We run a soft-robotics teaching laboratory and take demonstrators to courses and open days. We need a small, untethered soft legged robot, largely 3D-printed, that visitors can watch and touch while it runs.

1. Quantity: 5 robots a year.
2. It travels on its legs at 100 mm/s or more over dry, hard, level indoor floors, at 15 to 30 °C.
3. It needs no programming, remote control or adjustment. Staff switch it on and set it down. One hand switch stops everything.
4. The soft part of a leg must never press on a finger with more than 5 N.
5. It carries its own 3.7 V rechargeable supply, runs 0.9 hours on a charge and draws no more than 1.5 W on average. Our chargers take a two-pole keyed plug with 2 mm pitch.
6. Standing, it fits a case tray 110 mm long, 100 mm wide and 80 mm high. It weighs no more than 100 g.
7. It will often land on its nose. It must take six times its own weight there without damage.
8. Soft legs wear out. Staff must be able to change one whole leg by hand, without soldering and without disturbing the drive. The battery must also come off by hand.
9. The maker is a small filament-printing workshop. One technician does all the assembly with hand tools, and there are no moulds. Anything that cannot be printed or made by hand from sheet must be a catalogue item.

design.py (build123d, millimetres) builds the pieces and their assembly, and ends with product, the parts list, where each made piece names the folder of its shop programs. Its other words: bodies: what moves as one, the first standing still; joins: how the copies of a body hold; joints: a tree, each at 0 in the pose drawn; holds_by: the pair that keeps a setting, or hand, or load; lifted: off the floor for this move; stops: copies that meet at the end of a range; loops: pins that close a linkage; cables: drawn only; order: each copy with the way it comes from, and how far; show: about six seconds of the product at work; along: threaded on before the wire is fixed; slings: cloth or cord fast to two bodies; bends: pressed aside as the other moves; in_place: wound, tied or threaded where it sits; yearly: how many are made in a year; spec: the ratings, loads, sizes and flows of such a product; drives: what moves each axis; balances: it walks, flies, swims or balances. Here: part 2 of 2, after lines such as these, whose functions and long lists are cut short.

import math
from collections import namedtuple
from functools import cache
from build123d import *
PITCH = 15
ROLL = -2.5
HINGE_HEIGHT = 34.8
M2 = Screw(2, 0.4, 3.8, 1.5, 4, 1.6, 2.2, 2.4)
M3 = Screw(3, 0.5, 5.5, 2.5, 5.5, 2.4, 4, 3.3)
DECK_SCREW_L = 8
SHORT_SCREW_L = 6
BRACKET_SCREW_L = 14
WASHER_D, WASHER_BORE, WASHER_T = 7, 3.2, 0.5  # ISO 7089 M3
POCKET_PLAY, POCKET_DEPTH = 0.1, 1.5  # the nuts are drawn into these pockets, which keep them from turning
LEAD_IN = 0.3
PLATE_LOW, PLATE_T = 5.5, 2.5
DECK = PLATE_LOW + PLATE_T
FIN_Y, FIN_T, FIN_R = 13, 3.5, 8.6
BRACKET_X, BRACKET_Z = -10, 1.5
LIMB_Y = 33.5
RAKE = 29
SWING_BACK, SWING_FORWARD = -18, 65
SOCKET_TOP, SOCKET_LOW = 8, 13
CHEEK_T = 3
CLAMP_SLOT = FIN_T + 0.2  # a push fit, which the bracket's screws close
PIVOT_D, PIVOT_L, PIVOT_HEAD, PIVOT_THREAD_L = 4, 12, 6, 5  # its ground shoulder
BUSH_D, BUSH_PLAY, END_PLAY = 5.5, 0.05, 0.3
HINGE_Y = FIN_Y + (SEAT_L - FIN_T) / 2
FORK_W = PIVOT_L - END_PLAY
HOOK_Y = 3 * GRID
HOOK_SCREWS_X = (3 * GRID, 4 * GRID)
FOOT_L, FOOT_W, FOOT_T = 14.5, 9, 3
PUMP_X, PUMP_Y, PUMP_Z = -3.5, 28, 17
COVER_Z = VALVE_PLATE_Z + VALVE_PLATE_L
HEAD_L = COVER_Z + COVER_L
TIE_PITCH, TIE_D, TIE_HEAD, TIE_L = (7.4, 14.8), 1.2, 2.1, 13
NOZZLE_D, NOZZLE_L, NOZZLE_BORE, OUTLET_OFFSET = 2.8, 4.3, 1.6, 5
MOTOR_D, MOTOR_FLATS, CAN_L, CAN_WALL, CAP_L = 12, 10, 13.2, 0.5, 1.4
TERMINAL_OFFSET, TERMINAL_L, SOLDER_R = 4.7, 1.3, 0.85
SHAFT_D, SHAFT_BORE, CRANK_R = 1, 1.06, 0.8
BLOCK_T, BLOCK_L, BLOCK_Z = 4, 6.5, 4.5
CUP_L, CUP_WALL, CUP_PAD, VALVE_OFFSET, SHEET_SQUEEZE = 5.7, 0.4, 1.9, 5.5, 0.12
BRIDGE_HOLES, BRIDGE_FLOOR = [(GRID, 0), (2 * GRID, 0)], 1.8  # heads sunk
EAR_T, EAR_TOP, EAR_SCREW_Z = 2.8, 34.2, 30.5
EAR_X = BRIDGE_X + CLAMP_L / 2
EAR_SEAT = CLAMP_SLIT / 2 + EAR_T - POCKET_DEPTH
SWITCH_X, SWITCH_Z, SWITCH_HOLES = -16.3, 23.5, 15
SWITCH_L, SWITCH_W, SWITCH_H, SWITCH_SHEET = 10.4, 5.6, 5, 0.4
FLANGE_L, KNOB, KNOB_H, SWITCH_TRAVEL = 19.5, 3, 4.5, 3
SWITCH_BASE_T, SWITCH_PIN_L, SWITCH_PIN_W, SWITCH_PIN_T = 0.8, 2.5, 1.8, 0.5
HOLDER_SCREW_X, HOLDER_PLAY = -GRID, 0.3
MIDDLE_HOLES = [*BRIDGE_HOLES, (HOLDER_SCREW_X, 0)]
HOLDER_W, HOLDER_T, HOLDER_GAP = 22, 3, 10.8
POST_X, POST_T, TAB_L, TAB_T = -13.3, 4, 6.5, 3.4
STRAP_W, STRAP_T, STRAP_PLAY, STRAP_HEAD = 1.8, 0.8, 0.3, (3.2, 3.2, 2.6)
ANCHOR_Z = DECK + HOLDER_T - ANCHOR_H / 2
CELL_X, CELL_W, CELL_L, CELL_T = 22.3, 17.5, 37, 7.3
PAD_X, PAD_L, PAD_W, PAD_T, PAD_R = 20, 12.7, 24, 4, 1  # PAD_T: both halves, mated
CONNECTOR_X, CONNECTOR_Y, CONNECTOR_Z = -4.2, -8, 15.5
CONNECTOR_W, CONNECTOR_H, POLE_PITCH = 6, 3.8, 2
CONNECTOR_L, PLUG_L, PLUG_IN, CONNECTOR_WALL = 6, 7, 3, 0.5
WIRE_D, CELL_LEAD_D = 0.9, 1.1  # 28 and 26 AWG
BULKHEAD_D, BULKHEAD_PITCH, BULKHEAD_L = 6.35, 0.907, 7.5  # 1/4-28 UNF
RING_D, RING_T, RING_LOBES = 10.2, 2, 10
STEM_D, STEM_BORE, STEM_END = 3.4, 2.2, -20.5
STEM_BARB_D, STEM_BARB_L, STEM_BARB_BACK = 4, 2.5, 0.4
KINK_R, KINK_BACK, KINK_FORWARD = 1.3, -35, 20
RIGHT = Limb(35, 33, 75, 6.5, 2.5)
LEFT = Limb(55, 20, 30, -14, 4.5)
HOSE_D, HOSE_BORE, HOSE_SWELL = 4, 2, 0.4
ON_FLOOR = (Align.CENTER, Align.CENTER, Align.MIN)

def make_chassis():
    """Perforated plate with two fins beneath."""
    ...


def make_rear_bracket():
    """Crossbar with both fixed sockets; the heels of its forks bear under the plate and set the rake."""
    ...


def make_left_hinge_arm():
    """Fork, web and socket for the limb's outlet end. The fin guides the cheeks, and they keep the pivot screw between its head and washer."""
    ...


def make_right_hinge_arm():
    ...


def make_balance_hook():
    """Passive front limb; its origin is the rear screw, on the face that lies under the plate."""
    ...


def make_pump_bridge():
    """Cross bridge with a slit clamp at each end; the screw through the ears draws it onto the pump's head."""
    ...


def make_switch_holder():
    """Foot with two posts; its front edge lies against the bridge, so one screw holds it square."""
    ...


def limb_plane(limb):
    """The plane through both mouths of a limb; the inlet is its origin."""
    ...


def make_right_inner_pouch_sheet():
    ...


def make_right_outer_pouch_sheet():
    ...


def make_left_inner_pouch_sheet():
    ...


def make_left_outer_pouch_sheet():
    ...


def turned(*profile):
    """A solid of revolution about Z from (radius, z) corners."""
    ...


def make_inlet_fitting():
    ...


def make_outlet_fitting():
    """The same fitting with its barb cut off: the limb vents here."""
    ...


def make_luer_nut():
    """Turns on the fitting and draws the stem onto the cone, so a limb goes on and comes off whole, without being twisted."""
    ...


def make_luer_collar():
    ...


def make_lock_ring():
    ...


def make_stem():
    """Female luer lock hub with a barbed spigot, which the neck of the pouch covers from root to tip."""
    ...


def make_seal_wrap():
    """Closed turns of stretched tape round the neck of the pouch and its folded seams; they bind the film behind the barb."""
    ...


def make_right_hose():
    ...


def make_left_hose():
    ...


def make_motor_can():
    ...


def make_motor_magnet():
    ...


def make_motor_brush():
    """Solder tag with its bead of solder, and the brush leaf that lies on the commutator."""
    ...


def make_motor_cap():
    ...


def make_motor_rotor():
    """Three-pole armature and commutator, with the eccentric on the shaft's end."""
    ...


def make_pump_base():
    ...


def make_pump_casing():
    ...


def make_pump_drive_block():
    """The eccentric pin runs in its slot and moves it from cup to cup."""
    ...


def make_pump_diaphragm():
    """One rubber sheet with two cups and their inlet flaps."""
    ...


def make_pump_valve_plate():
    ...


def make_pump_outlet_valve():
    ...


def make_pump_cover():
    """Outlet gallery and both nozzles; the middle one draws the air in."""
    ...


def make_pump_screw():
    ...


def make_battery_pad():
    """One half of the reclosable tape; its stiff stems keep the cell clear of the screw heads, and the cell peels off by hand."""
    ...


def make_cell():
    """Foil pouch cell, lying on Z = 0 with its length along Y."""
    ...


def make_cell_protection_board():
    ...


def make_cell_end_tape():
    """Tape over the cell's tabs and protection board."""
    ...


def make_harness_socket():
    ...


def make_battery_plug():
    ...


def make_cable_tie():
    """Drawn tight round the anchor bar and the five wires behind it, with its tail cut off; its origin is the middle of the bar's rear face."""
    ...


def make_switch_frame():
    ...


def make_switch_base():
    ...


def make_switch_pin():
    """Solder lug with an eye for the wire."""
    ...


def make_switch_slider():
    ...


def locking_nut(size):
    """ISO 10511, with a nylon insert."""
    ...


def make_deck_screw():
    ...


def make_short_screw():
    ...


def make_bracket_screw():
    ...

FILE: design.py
def make_pivot_screw():
    """Shoulder screw; the nut draws the washer against the shoulder's end, so no printed piece is clamped."""
    r, shoulder, head, tip, end = M3.d / 2, PIVOT_D / 2, PIVOT_HEAD / 2, 0.6 * M3.pitch, -PIVOT_L - PIVOT_THREAD_L
    with BuildPart() as screw:
        add(turned((0, end), (r - tip, end), (r, end + tip), (r, -PIVOT_L), (shoulder - 0.1, -PIVOT_L), (shoulder, LEAD_IN - PIVOT_L),
                   (shoulder, 0), (head, 0), (head, M3.d - LEAD_IN), (head - LEAD_IN, M3.d), (0, M3.d)))
        with BuildSketch(Plane.XY.offset(M3.d)):
            RegularPolygon(M3.key / 2, 6, major_radius=False)
        extrude(amount=-0.55 * M3.d, mode=Mode.SUBTRACT)
    return screw.part


def make_hinge_bush():
    with BuildPart() as bush:
        Cylinder(BUSH_D / 2, CHEEK_T)
        Hole((PIVOT_D + BUSH_PLAY) / 2)
        chamfer(bush.edges().filter_by(GeomType.CIRCLE), 0.1)
    return bush.part


def make_pivot_washer():
    with BuildPart() as washer:
        Cylinder(WASHER_D / 2, WASHER_T, align=ON_FLOOR)
        Hole(WASHER_BORE / 2)
    return washer.part


def make_nut():
    return locking_nut(M2)


def make_locking_nut():
    return locking_nut(M3)


# ---------------------------------------------------------------- places

BODY = Pos(0, 0, HINGE_HEIGHT) * Rot(ROLL, 0, 0) * Rot(0, PITCH, 0)
SIDES = (-1, 1)  # right, left
LIMBS = (RIGHT, LEFT)
BRACKET = BODY * Pos(BRACKET_X, 0, BRACKET_Z) * Rot(0, RAKE, 0)
ARMS = [BODY * Rot(0, -limb.swing, 0) for limb in LIMBS]
INLETS = [BRACKET * Pos(0, side * LIMB_Y, -SOCKET_LOW) for side in SIDES]
OUTLETS = [arm * Pos(0, side * LIMB_Y, -SOCKET_LOW) for arm, side in zip(ARMS, SIDES)]
POUCHES = [BODY * Pos(0, side * LIMB_Y, 0) * limb_plane(limb).location for limb, side in zip(LIMBS, SIDES)]
# the right pump lies with its outlet down, the left one with its outlet up
PUMPS = [BODY * Plane((PUMP_X, side * PUMP_Y, PUMP_Z), x_dir=(0, side, 0), z_dir=(1, 0, 0)).location for side in SIDES]
SWITCH = BODY * Pos(SWITCH_X, 0, SWITCH_Z)
CELL = BODY * Pos(CELL_X, 0, DECK + PAD_T)
# the mated connector hangs on its leads in front of the switch; it is lifted clear and pulled apart with both hands
CONNECTOR = BODY * Pos(CONNECTOR_X, CONNECTOR_Y, CONNECTOR_Z) * Rot(0, 0, 90)
HALF_TURN = (Rot(0, 0, 0), Rot(0, 0, 180))


def facing(place, x, y, z, side):
    """A spot on that place whose Z points to the right or the left."""
    return place * Plane((x, y, z), x_dir=(1, 0, 0), z_dir=(0, side, 0)).location


def nut_under(x, y, z):
    return BODY * Pos(x, y, z) * Rot(180, 0, 30)


HOOK_HOLES = [(x, side * HOOK_Y) for side in SIDES for x in HOOK_SCREWS_X]
BRACKET_AXIS, CLAMP_W = BODY * Pos(BRACKET_X, 0, BRACKET_Z), CLAMP_SLOT + 2 * CHEEK_T
SHOULDER_ENDS = [facing(BODY, 0, side * (HINGE_Y - PIVOT_L / 2), 0, -side) for side in SIDES]

if __name__ == "__main__":
    hook, collar, ring, stem, wrap = make_balance_hook(), make_luer_collar(), make_lock_ring(), make_stem(), make_seal_wrap()
    inlet, outlet, luer_nut = make_inlet_fitting(), make_outlet_fitting(), make_luer_nut()
    can, magnet, cap, brush, rotor = make_motor_can(), make_motor_magnet(), make_motor_cap(), make_motor_brush(), make_motor_rotor()
    base, casing, block, diaphragm = make_pump_base(), make_pump_casing(), make_pump_drive_block(), make_pump_diaphragm()
    valve_plate, valve, cover, tie = make_pump_valve_plate(), make_pump_outlet_valve(), make_pump_cover(), make_pump_screw()
    deck_screw, short_screw, bracket_screw = make_deck_screw(), make_short_screw(), make_bracket_screw()
    pivot_screw, bush, washer = make_pivot_screw(), make_hinge_bush(), make_pivot_washer()
    nut, pivot_nut, pin, pad = make_nut(), make_locking_nut(), make_switch_pin(), make_battery_pad()
    assembly = Compound(children=[
        BODY * make_chassis(),  # Chassis-1
        BODY * make_pump_bridge(),  # Pump bridge-1
        BODY * make_switch_holder(),  # Switch holder-1
        BRACKET * make_rear_bracket(),  # Rear bracket-1
        ARMS[0] * make_right_hinge_arm(),  # Right hinge arm-1
        ARMS[1] * make_left_hinge_arm(),  # Left hinge arm-1
        *[BODY * Pos(HOOK_SCREWS_X[0], side * HOOK_Y, PLATE_LOW) * hook for side in SIDES],  # Balance hook
        POUCHES[0] * make_right_inner_pouch_sheet(),  # Right inner pouch sheet-1
        POUCHES[0] * make_right_outer_pouch_sheet(),  # Right outer pouch sheet-1
        POUCHES[1] * make_left_inner_pouch_sheet(),  # Left inner pouch sheet-1
        POUCHES[1] * make_left_outer_pouch_sheet(),  # Left outer pouch sheet-1
        *[place * inlet for place in INLETS],  # Inlet fitting
        *[place * outlet for place in OUTLETS],  # Outlet fitting
        *[place * luer_nut for place in INLETS + OUTLETS],  # Luer nut
        *[place * collar for place in INLETS + OUTLETS],  # Luer collar
        *[place * Pos(0, 0, SOCKET_LOW - SOCKET_TOP) * ring for place in INLETS + OUTLETS],  # Lock ring
        *[place * stem for place in INLETS + OUTLETS],  # Stem
        *[place * wrap for place in INLETS + OUTLETS],  # Seal wrap
        BODY * make_right_hose(),  # Right hose-1
        BODY * make_left_hose(),  # Left hose-1
        *[pump * can for pump in PUMPS],  # Motor can
        *[pump * turn * magnet for pump in PUMPS for turn in HALF_TURN],  # Motor magnet
        *[pump * cap for pump in PUMPS],  # Motor cap
        *[pump * turn * brush for pump in PUMPS for turn in HALF_TURN],  # Motor brush
        *[pump * rotor for pump in PUMPS],  # Motor rotor
        *[pump * base for pump in PUMPS],  # Pump base
        *[pump * casing for pump in PUMPS],  # Pump casing
        *[pump * block for pump in PUMPS],  # Pump drive block
        *[pump * diaphragm for pump in PUMPS],  # Pump diaphragm
        *[pump * valve_plate for pump in PUMPS],  # Pump valve plate
        *[pump * Pos(0, side * VALVE_OFFSET, COVER_Z) * valve for pump in PUMPS for side in SIDES],  # Pump outlet valve
        *[pump * cover for pump in PUMPS],  # Pump cover
        *[pump * Pos(0, 0, HEAD_L - 0.7) * spot * tie for pump in PUMPS for spot in GridLocations(*TIE_PITCH, 2, 2)],  # Pump screw
        BODY * Pos(PAD_X, 0, DECK) * pad,  # Battery pad-1
        BODY * Pos(PAD_X, 0, DECK + PAD_T / 2) * pad,  # Cell pad-1
        CELL * make_cell(),  # Battery cell-1
        CELL * make_cell_protection_board(),  # Battery protection board-1
        CELL * make_cell_end_tape(),  # Battery end tape-1
        CONNECTOR * make_battery_plug(),  # Battery plug-1
        CONNECTOR * make_harness_socket(),  # Harness socket-1
        BODY * Pos(POST_X, 0, ANCHOR_Z) * make_cable_tie(),  # Cable tie-1
        SWITCH * make_switch_frame(),  # Switch frame-1
        SWITCH * make_switch_base(),  # Switch base-1
        *[SWITCH * Pos(0, k * SWITCH_TRAVEL, -SWITCH_H) * pin for k in (-1, 0, 1)],  # Switch pin
        SWITCH * Pos(0, -SWITCH_TRAVEL / 2, 0) * make_switch_slider(),  # Switch slider-1
        *[BODY * Pos(x, y, DECK) * deck_screw for x, y in HOOK_HOLES],  # Deck screw
        BODY * Pos(HOLDER_SCREW_X, 0, DECK + HOLDER_T) * deck_screw,  # Deck screw-5
        *[facing(BODY, EAR_X, side * PUMP_Y - EAR_SEAT, EAR_SCREW_Z, -1) * short_screw for side in SIDES],  # Short screw
        *[SWITCH * Pos(0, side * SWITCH_HOLES / 2, SWITCH_SHEET) * short_screw for side in SIDES],  # Short screw
        *[BODY * Pos(x, y, DECK + BRIDGE_FLOOR) * short_screw for x, y in BRIDGE_HOLES],  # Short screw
        *[nut_under(x, y, PLATE_LOW - FOOT_T + POCKET_DEPTH) * nut for x, y in HOOK_HOLES],  # Nut
        *[nut_under(x, y, PLATE_LOW + POCKET_DEPTH) * nut for x, y in MIDDLE_HOLES],  # Nut
        *[facing(BODY, EAR_X, side * PUMP_Y + EAR_SEAT, EAR_SCREW_Z, 1) * nut for side in SIDES],  # Nut
        *[nut_under(SWITCH_X, side * SWITCH_HOLES / 2, SWITCH_Z - TAB_T + POCKET_DEPTH) * nut for side in SIDES],  # Nut
        *[facing(BRACKET_AXIS, 0, side * (FIN_Y + CLAMP_W / 2), 0, side) * bracket_screw for side in SIDES],  # Bracket screw
        *[facing(BRACKET_AXIS, 0, side * (FIN_Y - CLAMP_W / 2 + POCKET_DEPTH), 0, -side) * pivot_nut for side in SIDES],  # Locking nut
        *[facing(BODY, 0, side * (HINGE_Y + PIVOT_L / 2), 0, side) * pivot_screw for side in SIDES],  # Pivot screw
        *[end * washer for end in SHOULDER_ENDS],  # Pivot washer
        *[end * Pos(0, 0, WASHER_T) * pivot_nut for end in SHOULDER_ENDS],  # Locking nut
        *[facing(arm, 0, side * HINGE_Y + cheek * (FORK_W - CHEEK_T) / 2, 0, cheek) * bush
          for arm, side in zip(ARMS, SIDES) for cheek in SIDES],  # Hinge bush
    ])


def at(place, x=0, y=0, z=0):
    """A point of that place, in the product's frame."""
    return [round(v, 3) for v in (place * Pos(x, y, z)).position]


def way(place, x, y, z):
    """A direction of that place, in the product's frame."""
    return [round(v, 5) for v in ((place * Pos(x, y, z)).position - place.position).normalized()]


def copies(name, *numbers):
    return [f"{name}-{n}" for n in numbers]


def wire(d, colour, *points):
    return {"d": d, "finish": colour, "through": [["body", at(BODY, *p), way(BODY, *v)] for p, v in points]}


def u_turn(start, heading, end):
    """Points of a wire on the half circle that leaves start along the heading."""
    arc = Edge.make_tangent_arc(start, heading, end)
    return [(tuple(arc @ (k / 4)), tuple(arc % (k / 4))) for k in range(5)]


def put(names, source=None, travel=20):
    return {"put": names, "from": source, "travel": travel} if source else {"put": names}


def gait(swing, kink, seconds, turns):
    """One phase of a hop, the same on both sides, while the pumps run on."""
    move = {}
    for hand, limb in zip(HANDS, LIMBS):
        move |= {f"{hand} limb": swing - limb.swing, f"{hand} kink": kink, f"{hand} pump": 360 * turns}
    return {"move": move, "seconds": seconds}


def from_middle(name, side, travel):
    """A nut or washer comes up between the fins, and goes outward onto its screw."""
    return {"put": [name], "path": [[travel * v for v in way(BODY, 0, -side, 0)], [25 * v for v in way(BODY, 1, 0, -2)]]}


def bracket_steps(n):
    """The screw goes in from outside, and its nut lies in the inner cheek; 0.15 N m over the nut's own drag."""
    side = SIDES[n - 1]
    return [put([f"Bracket screw-{n}"], way(BODY, 0, side, 0)), from_middle(f"Locking nut-{n}", side, 6.5)]


def hinge_steps(n):
    """The bushes are pressed in flush on the bench, with a spacer in the fork. The pivot screw slides through the fin from outside
    and is held by its key while the nut gets 0.5 N m, steel on steel."""
    side, hand = SIDES[n - 1], HANDS[n - 1]
    bushes = [put([f"Hinge bush-{2 * n - 1 + k}"], outward, 6) for k, outward in enumerate(OUTWARD)]
    return [{"group": f"{hand} fork", "steps": [put([f"{hand.title()} hinge arm-1"]), *bushes]},
            put([f"@{hand} fork"], way(ARMS[n - 1], 0, 0, -1)), put([f"Pivot screw-{n}"], way(BODY, 0, side, 0)),
            from_middle(f"Pivot washer-{n}", side, 6), from_middle(f"Locking nut-{n + 2}", side, 5.2)]


PRINTED = {"material": "PETG", "finish": "#ebe7df plastic"}
# Plain white TPU film, 85 Shore A. It is cut and sealed flat; its necks are formed after fitting, when they are folded round the stems
POUCH = {"material": "TPU", "finish": "#f3f1f6 plastic", "flexible": True, "set": True}
PUMP = "diaphragm air pump 3.7 V, 0.7 L/min free, 0.42 L/min with at most 0.2 A at 40 kPa, 100 kPa shut, with brushed N20 motor"
BATTERY = "lithium-polymer battery 3.7 V 460 mAh with protection board"
SLIDE_SWITCH = f"slide switch, single pole, silver contacts, 2 A 30 V DC, solder lugs, flange with M2 holes {SWITCH_HOLES} apart"
PAD = f"self-adhesive reclosable fastener, nylon, mushroom heads, {PAD_L} wide, {PAD_T} thick when mated"
FITTING = "male luer lock bulkhead fitting 1/4-28 UNF with barb, rotating lock nut and colour collar"
HOSE = {"bought": f"silicone hose {HOSE_BORE} x {HOSE_D}", "material": "silicone", "finish": "#d9d8e2 plastic", "flexible": True, "tube": HOSE_D}
FITTING_THREADS = [{"male": True, "d": BULKHEAD_D, "pitch": BULKHEAD_PITCH, "from": [0, 0, 0], "to": [0, 0, BULKHEAD_L]}]


def part_of(unit, material, finish, **more):
    return {"bought": unit, "material": material, "finish": finish, **more}


def pump_copies(n):
    return [*(f"{name}-{n}" for name in ("Motor can", "Motor cap", "Motor rotor", "Pump base", "Pump casing", "Pump drive block",
                                         "Pump diaphragm", "Pump valve plate", "Pump cover")),
            *(f"{name}-{2 * n - k}" for name in ("Motor magnet", "Motor brush", "Pump outlet valve") for k in (1, 0)),
            *copies("Pump screw", *range(4 * n - 3, 4 * n + 1))]


RED, BLACK, BLUE = "#c81e28 plastic", "black plastic", "#3f7fd0 plastic"
HANDS = ("right", "left")
# hinge angle, kink angle and seconds: the push backward, the fold as the air escapes, the throw forward
HOP = [(SWING_BACK + 2, KINK_BACK + 3, 0.9), (25, KINK_FORWARD - 8, 0.45), (SWING_FORWARD - 3, 0, 0.45)]
FITTINGS = copies("Inlet fitting", 1, 2) + copies("Outlet fitting", 1, 2)
SHEETS = [[f"{hand.title()} {layer} pouch sheet-1" for layer in ("inner", "outer")] for hand in HANDS]
UP, DOWN, FORWARD, BACK = way(BODY, 0, 0, 1), way(BODY, 0, 0, -1), way(BODY, 1, 0, 0), way(BODY, -1, 0, 0)
OUTWARD = [way(BODY, 0, side, 0) for side in SIDES]
PIN_Z = SWITCH_Z - SWITCH_H - SWITCH_PIN_L + SWITCH_PIN_W / 2
TAG_X, TAG_Y = PUMP_X - CAN_L - CAP_L - TERMINAL_L + 0.5, PUMP_Y - 0.7
TAG_HIGH, TAG_LOW = PUMP_Z + TERMINAL_OFFSET, PUMP_Z - TERMINAL_OFFSET
SOCKET_END, PLUG_END = CONNECTOR_Y - CONNECTOR_L, CONNECTOR_Y + PLUG_L - PLUG_IN
POLES_X = (CONNECTOR_X + POLE_PITCH / 2, CONNECTOR_X - POLE_PITCH / 2)  # plus, minus
LEFTWARD, RIGHTWARD = (0, 1, 0), (0, -1, 0)
BUNDLE = [(0.5, 0.5), (1.5, 0.5), (0.5, -0.5), (2.4, 0), (1.5, -0.5)]  # behind the anchor bar's rear face and above its middle, in wire diameters


def in_tie(place, start=-2, end=2):
    """A wire's way from right to left through the cable tie, in its place in the bundle."""
    back, up = BUNDLE[place]
    return [((POST_X - back * WIRE_D, y, ANCHOR_Z + up * WIRE_D), LEFTWARD) for y in (start, end)]


def from_socket(pole, place, end=2):
    """The slack loop from the socket round the right post into the tie."""
    tied = in_tie(place, -HOLDER_W / 2, end)
    (x, _, z), turn_y = tied[0][0], SOCKET_END - 1.5 + pole
    return [((POLES_X[pole], SOCKET_END, CONNECTOR_Z), RIGHTWARD),
            *u_turn((POLES_X[pole], turn_y, CONNECTOR_Z), RIGHTWARD, (x, turn_y, z)), *tied]


product = {
    "name": "Soft legged hopping robot with two self-oscillating pouch limbs",
    "yearly": 5,
    "pieces": {
        "Chassis": {"folder": "chassis", **PRINTED},
        "Pump bridge": {"folder": "pump_bridge", **PRINTED},
        "Switch holder": {"folder": "switch_holder", **PRINTED},
        "Rear bracket": {"folder": "rear_bracket", **PRINTED},
        "Right hinge arm": {"folder": "right_hinge_arm", **PRINTED},
        "Left hinge arm": {"folder": "left_hinge_arm", **PRINTED},
        "Balance hook": {"folder": "balance_hook", **PRINTED},
        "Right inner pouch sheet": {"folder": "right_inner_pouch_sheet", **POUCH},
        "Right outer pouch sheet": {"folder": "right_outer_pouch_sheet", **POUCH},
        "Left inner pouch sheet": {"folder": "left_inner_pouch_sheet", **POUCH},
        "Left outer pouch sheet": {"folder": "left_outer_pouch_sheet", **POUCH},
        "Battery pad": part_of(PAD, "PA6", "black plastic", grams=0.3),
        "Cell pad": part_of(PAD, "PA6", "black plastic", grams=0.3),
        "Inlet fitting": part_of(FITTING, "PA6", "white plastic", threads=FITTING_THREADS),
        "Outlet fitting": part_of(FITTING, "PA6", "white plastic", threads=FITTING_THREADS),  # its barb is cut off before fitting
        "Luer nut": part_of(FITTING, "PA6", "white plastic"),
        "Luer collar": part_of(FITTING, "PA6", "#e23c1e plastic"),
        "Lock ring": part_of("bulkhead lock ring 1/4-28 UNF", "PA6", "#2f3cc8 plastic", threads=[
            {"male": False, "d": BULKHEAD_D, "pitch": BULKHEAD_PITCH, "from": [0, 0, 0], "to": [0, 0, RING_T]}]),
        "Stem": part_of(f"female luer lock connector with barb {STEM_BARB_D} for 1/8 inch tube", "PC", "#4b9fe0 plastic"),
        "Seal wrap": part_of("self-fusing rubber sealing tape, 6 wide", "rubber", "#dfe3ec plastic", flexible=True),
        "Right hose": HOSE,
        "Left hose": HOSE,
        "Motor can": part_of(PUMP, "steel DC01", "zinc steel", grams=2.3),
        "Motor magnet": part_of(PUMP, "sintered steel", "dark grey paint", grams=0.6),
        "Motor cap": part_of(PUMP, "PA6", "black plastic", grams=0.35),
        "Motor brush": part_of(PUMP, "phosphor bronze", "zinc steel", grams=0.03),
        "Motor rotor": part_of(PUMP, "electrical steel M400-50A", "copper", grams=2.3),
        "Pump base": part_of(PUMP, "ABS", "#d3cbbb plastic", grams=0.55),
        "Pump casing": part_of(PUMP, "ABS", "#d3cbbb plastic", grams=0.95),
        "Pump drive block": part_of(PUMP, "acetal (POM)", "white plastic", grams=0.2),
        "Pump diaphragm": part_of(PUMP, "rubber EPDM", "black rubber", grams=0.3),
        "Pump valve plate": part_of(PUMP, "ABS", "#d3cbbb plastic", grams=0.6),
        "Pump outlet valve": part_of(PUMP, "silicone", "black rubber", grams=0.01),
        "Pump cover": part_of(PUMP, "ABS", "#e6e1d6 plastic", grams=0.5),
        "Pump screw": part_of(PUMP, "cold-heading steel C10C", "blackened steel", grams=0.16),
        "Battery cell": part_of(BATTERY, "aluminium 1050-H14", "#a9aab2 paint", grams=11),  # a foil pouch round its electrodes
        "Battery protection board": part_of(BATTERY, "FR4", "green plastic", grams=0.4),
        "Battery end tape": part_of(BATTERY, "PET", "#3f443b plastic", grams=0.6),
        "Battery plug": part_of("two-pole keyed plug, 2 mm pitch, 2 A", "PA6", "white plastic", grams=0.15),
        "Harness socket": part_of("two-pole keyed socket, 2 mm pitch, 2 A", "PA6", "#ead9d9 plastic", grams=0.25),
        "Cable tie": part_of(f"miniature cable tie {STRAP_W} x 71", "PA6", "white plastic", flexible=True),
        "Switch frame": part_of(SLIDE_SWITCH, "steel DC01", "zinc steel", grams=0.65),
        "Switch base": part_of(SLIDE_SWITCH, "bakelite", "#a3202c plastic", grams=0.2),
        "Switch pin": part_of(SLIDE_SWITCH, "brass C260", "zinc steel"),
        "Switch slider": part_of(SLIDE_SWITCH, "acetal (POM)", "black plastic", grams=0.15),
        "Deck screw": {"bought": f"ISO4762 M2x{DECK_SCREW_L}", "finish": "stainless steel 304"},
        "Short screw": {"bought": f"ISO4762 M2x{SHORT_SCREW_L}", "finish": "stainless steel 304"},
        "Bracket screw": {"bought": f"ISO4762 M3x{BRACKET_SCREW_L}", "finish": "stainless steel 304"},
        "Pivot screw": part_of(f"socket head shoulder screw, ground shoulder {PIVOT_D} h8 x {PIVOT_L}, thread M3 x {PIVOT_THREAD_L}",
                               "stainless steel 303", "stainless steel 304", threads=[
            {"male": True, "d": M3.d, "pitch": M3.pitch, "from": [0, 0, -PIVOT_L], "to": [0, 0, -PIVOT_L - PIVOT_THREAD_L]}]),
        "Pivot washer": {"bought": "ISO7089 M3", "finish": "stainless steel 304"},
        "Hinge bush": part_of(f"dry plain bearing {PIVOT_D} x {BUSH_D} x {CHEEK_T}, acetal with PTFE", "acetal (POM)", "white plastic"),
        "Nut": {"bought": "ISO10511 M2", "finish": "stainless steel 304"},
        "Locking nut": {"bought": "ISO10511 M3", "finish": "stainless steel 304"},
    },
    "bodies": {
        "body": ["Chassis-1"],
        **{f"{hand} arm": [f"{hand.title()} hinge arm-1", f"Outlet fitting-{n}", *copies("Hinge bush", 2 * n - 1, 2 * n),
                           *(f"{name}-{n + 2}" for name in ("Luer nut", "Luer collar", "Lock ring", "Stem", "Seal wrap"))]
           for n, hand in enumerate(HANDS, 1)},
        **{f"{hand} pouch": pair for hand, pair in zip(HANDS, SHEETS)},
        **{f"{hand} rotor": [f"Motor rotor-{n}"] for n, hand in enumerate(HANDS, 1)},
        **{f"{hand} block": [f"Pump drive block-{n}"] for n, hand in enumerate(HANDS, 1)},
        "slider": ["Switch slider-1"],
    },
    "joins": [
        *[[inner, outer, "weld"] for inner, outer in SHEETS],  # two heat seams, sealed flat under the seal plate
        # each neck is bonded over the whole spigot, with the corners at the seams filled, and bound with tape behind the barb
        *[[sheet, f"{name}-{n + end}", "glue"] for n, pair in enumerate(SHEETS, 1) for sheet in pair for end in (0, 2)
          for name in ("Stem", "Seal wrap")],
        *[[f"Seal wrap-{n}", f"Stem-{n}", "glue"] for n in range(1, 5)],
        *[[f"Stem-{n}", fitting, "press"] for n, fitting in enumerate(FITTINGS, 1)],  # a luer cone, drawn tight by the luer nut's thread
        *[["Pump bridge-1", f"Pump casing-{n}", "clamp"] for n in (1, 2)],
        ["Rear bracket-1", "Chassis-1", "clamp"],
        *[[f"Hinge bush-{2 * n - k}", f"{hand.title()} hinge arm-1", "press"] for n, hand in enumerate(HANDS, 1) for k in (1, 0)],
        ["Cable tie-1", "Switch holder-1", "tie"],
        *[[f"{hand.title()} hose-1", f"{end}-{n}", "press"] for n, hand in enumerate(HANDS, 1) for end in ("Pump cover", "Inlet fitting")],
        ["Battery pad-1", "Chassis-1", "glue"],
        ["Battery cell-1", "Cell pad-1", "glue"],
        ["Battery end tape-1", "Battery cell-1", "glue"],
        ["Battery plug-1", "Harness socket-1", "press"],  # held by its contacts and a latch bump
    ],
    "joints": [
        # A limb's 2.2 N put 6.1 and 3.9 N on its bushes, 8.7 apart: 2.4 N mm of drag, against the 7 N mm that the full tube passes in bending
        *[{"name": f"{hand} limb", "type": "hinge", "on": "body", "moves": f"{hand} arm", "at": at(BODY, 0, side * HINGE_Y, 0),
           "axis": way(BODY, 0, -1, 0), "range": [SWING_BACK - limb.swing, SWING_FORWARD - limb.swing], "holds_by": "load"}
          for hand, side, limb in zip(HANDS, SIDES, LIMBS)],
        # Only the film moves here: it folds about the inlet stem's tip, where each kink is born, while the robot is off the floor.
        # The air then rolls the kink on toward the outlet, which no fixed axis can follow
        *[{"name": f"{hand} kink", "type": "hinge", "on": "body", "moves": f"{hand} pouch", "at": at(place, 0, 0, STEM_END),
           "axis": way(BODY, 0, -1, 0), "range": [KINK_BACK, KINK_FORWARD], "holds_by": "load", "lifted": True}
          for hand, place in zip(HANDS, INLETS)],
        *[{"name": f"{hand} pump", "type": "hinge", "on": "body", "moves": f"{hand} rotor", "at": at(pump), "axis": FORWARD}
          for hand, pump in zip(HANDS, PUMPS)],
        *[{"name": f"{hand} pump stroke", "type": "slide", "on": "body", "moves": f"{hand} block", "at": at(pump, 0, 0, BLOCK_Z),
           "axis": way(pump, 0, 1, 0), "range": [-CRANK_R, CRANK_R]} for hand, pump in zip(HANDS, PUMPS)],
        {"name": "switch", "type": "slide", "on": "body", "moves": "slider", "at": at(SWITCH), "axis": way(BODY, 0, 1, 0),
         "range": [0, SWITCH_TRAVEL], "holds_by": ["Switch slider-1", "Switch base-1"]},
    ],
    "loops": [{"between": [f"{hand} block", f"{hand} rotor"], "type": "slot", "at": at(pump, CRANK_R, 0, BLOCK_Z + 1.5),
               "axis": FORWARD, "along": way(pump, 1, 0, 0)} for hand, pump in zip(HANDS, PUMPS)],
    "bends": [[f"Pump diaphragm-{n}", f"Pump drive block-{n}"] for n in (1, 2)],
    "slings": [[sheet, "body", f"{hand} arm"] for hand, pair in zip(HANDS, SHEETS) for sheet in pair],
    "stops": [
        *[{"joint": f"{hand} limb", "at": SWING_FORWARD - limb.swing, "between": [f"{hand.title()} hinge arm-1", "Chassis-1"]}
          for hand, limb in zip(HANDS, LIMBS)],
        *[{"joint": f"{hand} limb", "at": SWING_BACK - limb.swing, "between": [f"{hand.title()} hinge arm-1", "Rear bracket-1"]}
          for hand, limb in zip(HANDS, LIMBS)],
    ],
    # The limbs have no drive of their own. A hop fills a tube's 2.36 mL and presses up 0.3 mL in the hose: at the mean 40 kPa, 3.4 mL of free air.
    # The pump gives 0.42 L/min there, so 2 hops a second with 1.3 N a limb. Unloaded, at 15 to 30 kPa, a limb runs at 3.6 to 2.6 Hz;
    # held back to 60 kPa, at 1.2 Hz. At the peak of 70 kPa it pushes with 2.2 N, and 0.21 L/min still flow, twice what keeps a kink rolling.
    # The cups sweep 0.095 mL a turn. At 40 kPa the air takes 0.23 W, the shaft 0.44 W (0.45 mN m at 9,300 rpm), and the motor 0.74 W.
    "drives": [{"joint": f"{hand} pump", "by": [f"Motor can-{n}", f"Motor rotor-{n}"], "rated": 0.0006, "peak": 0.002, "speed": 50400}
               for n, hand in enumerate(HANDS, 1)],
    "balances": True,
    "show": [*[gait(*phase, turns=3 * k + 1) for k, phase in enumerate(HOP * 3)],
             {"move": {**{f"{hand} {joint}": 0 for hand in HANDS for joint in ("limb", "kink")}, "switch": SWITCH_TRAVEL}, "seconds": 0.6}],

    # One rail: 3.7 V from the cell through its protection board. 0.4 A over a hop, 0.47 A with both pumps at full pressure,
    # and at most 1.5 A for the moment in which both motors start on a full cell of 4.2 V.
    # Cell -> 2 A plug -> 2 A slide switch (the only stop, in the plus lead) -> left motor and on to the right one, in parallel; blue wires return.
    # Every soldered wire passes the cable tie on the switch holder, which takes pull and shaking off its joints. No lead is threaded through an opening.
    # There are no drivers, brakes, encoders or sensors, and no wire crosses a hinge.
    "cables": [
        *[wire(CELL_LEAD_D, colour, ((CELL_X - CELL_W / 2, -14.5 - 1.5 * k, DECK + PAD_T + CELL_T / 2), (-1, 0, 0)),
               ((7.5 - 0.5 * k, -12 - 1.2 * k, 15.5 + k), (-1, 1, 0.1)),
               *u_turn((4, PLUG_END + 2, CONNECTOR_Z + 1.5 * k), LEFTWARD, (POLES_X[k], PLUG_END + 2, CONNECTOR_Z)),
               ((POLES_X[k], PLUG_END, CONNECTOR_Z), RIGHTWARD))
          for k, colour in enumerate((RED, BLACK))],
        wire(WIRE_D, RED, *from_socket(0, 0), ((-14.2, 4.8, 12.9), (-0.3, 0, 1)), ((-15.3, 2.6, 15.3), (-0.4, -1, 0.3)),
             ((SWITCH_X, 0.3, PIN_Z - 0.3), (-0.3, -1, 0.8))),
        wire(WIRE_D, RED, *u_turn((SWITCH_X, -SWITCH_TRAVEL - 0.3, PIN_Z), RIGHTWARD, in_tie(1, -SWITCH_TRAVEL - 0.3)[0][0]), *in_tie(1, end=6),
             ((-17, 19, 15), (-0.3, 1, 0.7)), ((TAG_X, TAG_Y, TAG_HIGH), (0, 1, 0.7))),
        wire(WIRE_D, BLUE, *from_socket(1, 2, HOLDER_W / 2), ((-16, 19, 11), (-0.5, 1, 0.2)), ((TAG_X, TAG_Y, TAG_LOW), (0, 1, 0))),
        wire(WIRE_D, RED, ((TAG_X, -TAG_Y, TAG_LOW), (0, 1, -0.2)), ((-17.5, -16, 10.3), (0.2, 1, 0)), *in_tie(3),
             ((-18, 18, 12), (-0.3, 1, 0.6)), ((TAG_X - 0.5, TAG_Y, TAG_HIGH - 0.3), (0.3, 1, 1))),
        wire(WIRE_D, BLUE, ((TAG_X, -TAG_Y, TAG_HIGH), (-0.3, 1, -1)), ((-17, -17, 11.5), (0.4, 1, -0.6)), *in_tie(4, -8, 8),
             ((-17, 19, 9.7), (-0.4, 1, 0.1)), ((TAG_X - 0.5, TAG_Y, TAG_LOW - 0.3), (0, 1, 0.5))),
    ],
    "order": [
        put(["Chassis-1"]),
        put(copies("Balance hook", 1, 2), DOWN),
        put(copies("Deck screw", 1, 2, 3, 4), UP),
        put(copies("Nut", 1, 2, 3, 4), DOWN),
        put(["Pump bridge-1"], UP),
        put(["Switch holder-1"], UP),
        put([*copies("Short screw", 5, 6), "Deck screw-5"], UP),
        put(copies("Nut", 5, 6, 7), DOWN),
        put(["Rear bracket-1"], way(BRACKET, 0, 0, -1)),
        *[step for n in (1, 2) for step in bracket_steps(n)],
        *[step for n in (1, 2) for step in hinge_steps(n)],
        *[step for n, (fitting, place) in enumerate(zip(FITTINGS, INLETS + OUTLETS), 1) for step in (
            put([fitting, f"Luer nut-{n}", f"Luer collar-{n}"], way(place, 0, 0, -1)), put([f"Lock ring-{n}"], way(place, 0, 0, 1), 4 if n > 2 else 11))],
        # pumps, switch and socket are soldered to their wires on the bench; the wires are then laid behind the holder and tied
        *[put(pump_copies(n), BACK, 30) for n in (1, 2)],
        # the left clamp first: a straight key reaches it through the right ear's hole
        *[step for n in (2, 1) for step in (put([f"Short screw-{n}"], OUTWARD[0]), put([f"Nut-{n + 7}"], OUTWARD[1]))],
        put(["Switch frame-1", "Switch base-1", "Switch slider-1", *copies("Switch pin", 1, 2, 3)], UP),
        put(copies("Short screw", 3, 4), UP),
        put(copies("Nut", 10, 11), DOWN, 4),
        put(["Harness socket-1"], UP),
        {"put": ["Cable tie-1"], "in_place": "tied"},
        # Each limb is built straight on the bench, with its stems, and leak-tested at 1.2 bar. It is then bent into its loop,
        # its stems are pushed onto the cones with the seams along the hinge's axis, and the luer nuts are turned tight
        *[step for n, (hand, pair) in enumerate(zip(HANDS, SHEETS), 1) for step in (
            {"group": f"{hand} tube", "steps": [
                put(pair[:1]), put(pair[1:], DOWN), put([f"Stem-{n}"], way(INLETS[n - 1], 0, 0, 1), 8),
                put([f"Stem-{n + 2}"], way(OUTLETS[n - 1], 0, 0, 1), 8), {"put": copies("Seal wrap", n, n + 2), "in_place": "wound"}]},
            {"put": [f"@{hand} tube"], "in_place": "threaded"})],
        {"put": ["Right hose-1", "Left hose-1"], "in_place": "threaded"},
        put(["Battery pad-1", "Cell pad-1"], UP),
        put(["Battery cell-1", "Battery protection board-1", "Battery end tape-1"], UP),
        put(["Battery plug-1"], OUTWARD[1], 6),
    ],
    "spec": {
        "grams": 78.7, "size": [94, None, None], "volts": 3.7, "watts": 1.5, "run_hours": 0.9,
        "flows": [{"of": "air", "bar": 0.7, "in": at(pump, 0, OUTLET_OFFSET, HEAD_L), "out": at(place, 0, 0, BULKHEAD_L), "bore": 0.7}
                  for pump, place in zip(PUMPS, OUTLETS)],
        # each limb pushes with 2.2 N; the hooks take a landing of six times the weight
        "loads": [*[{"on": f"Stem-{n}", "newtons": 2.2, "way": [0, 0, 1]} for n in range(1, 5)],
                  *[{"on": f"Balance hook-{n}", "newtons": 2.2, "way": [0, 0, 1], "at": at(BODY, 47.5, side * HOOK_Y, -16.5)}
                    for n, side in enumerate(SIDES, 1)]],
    },
}
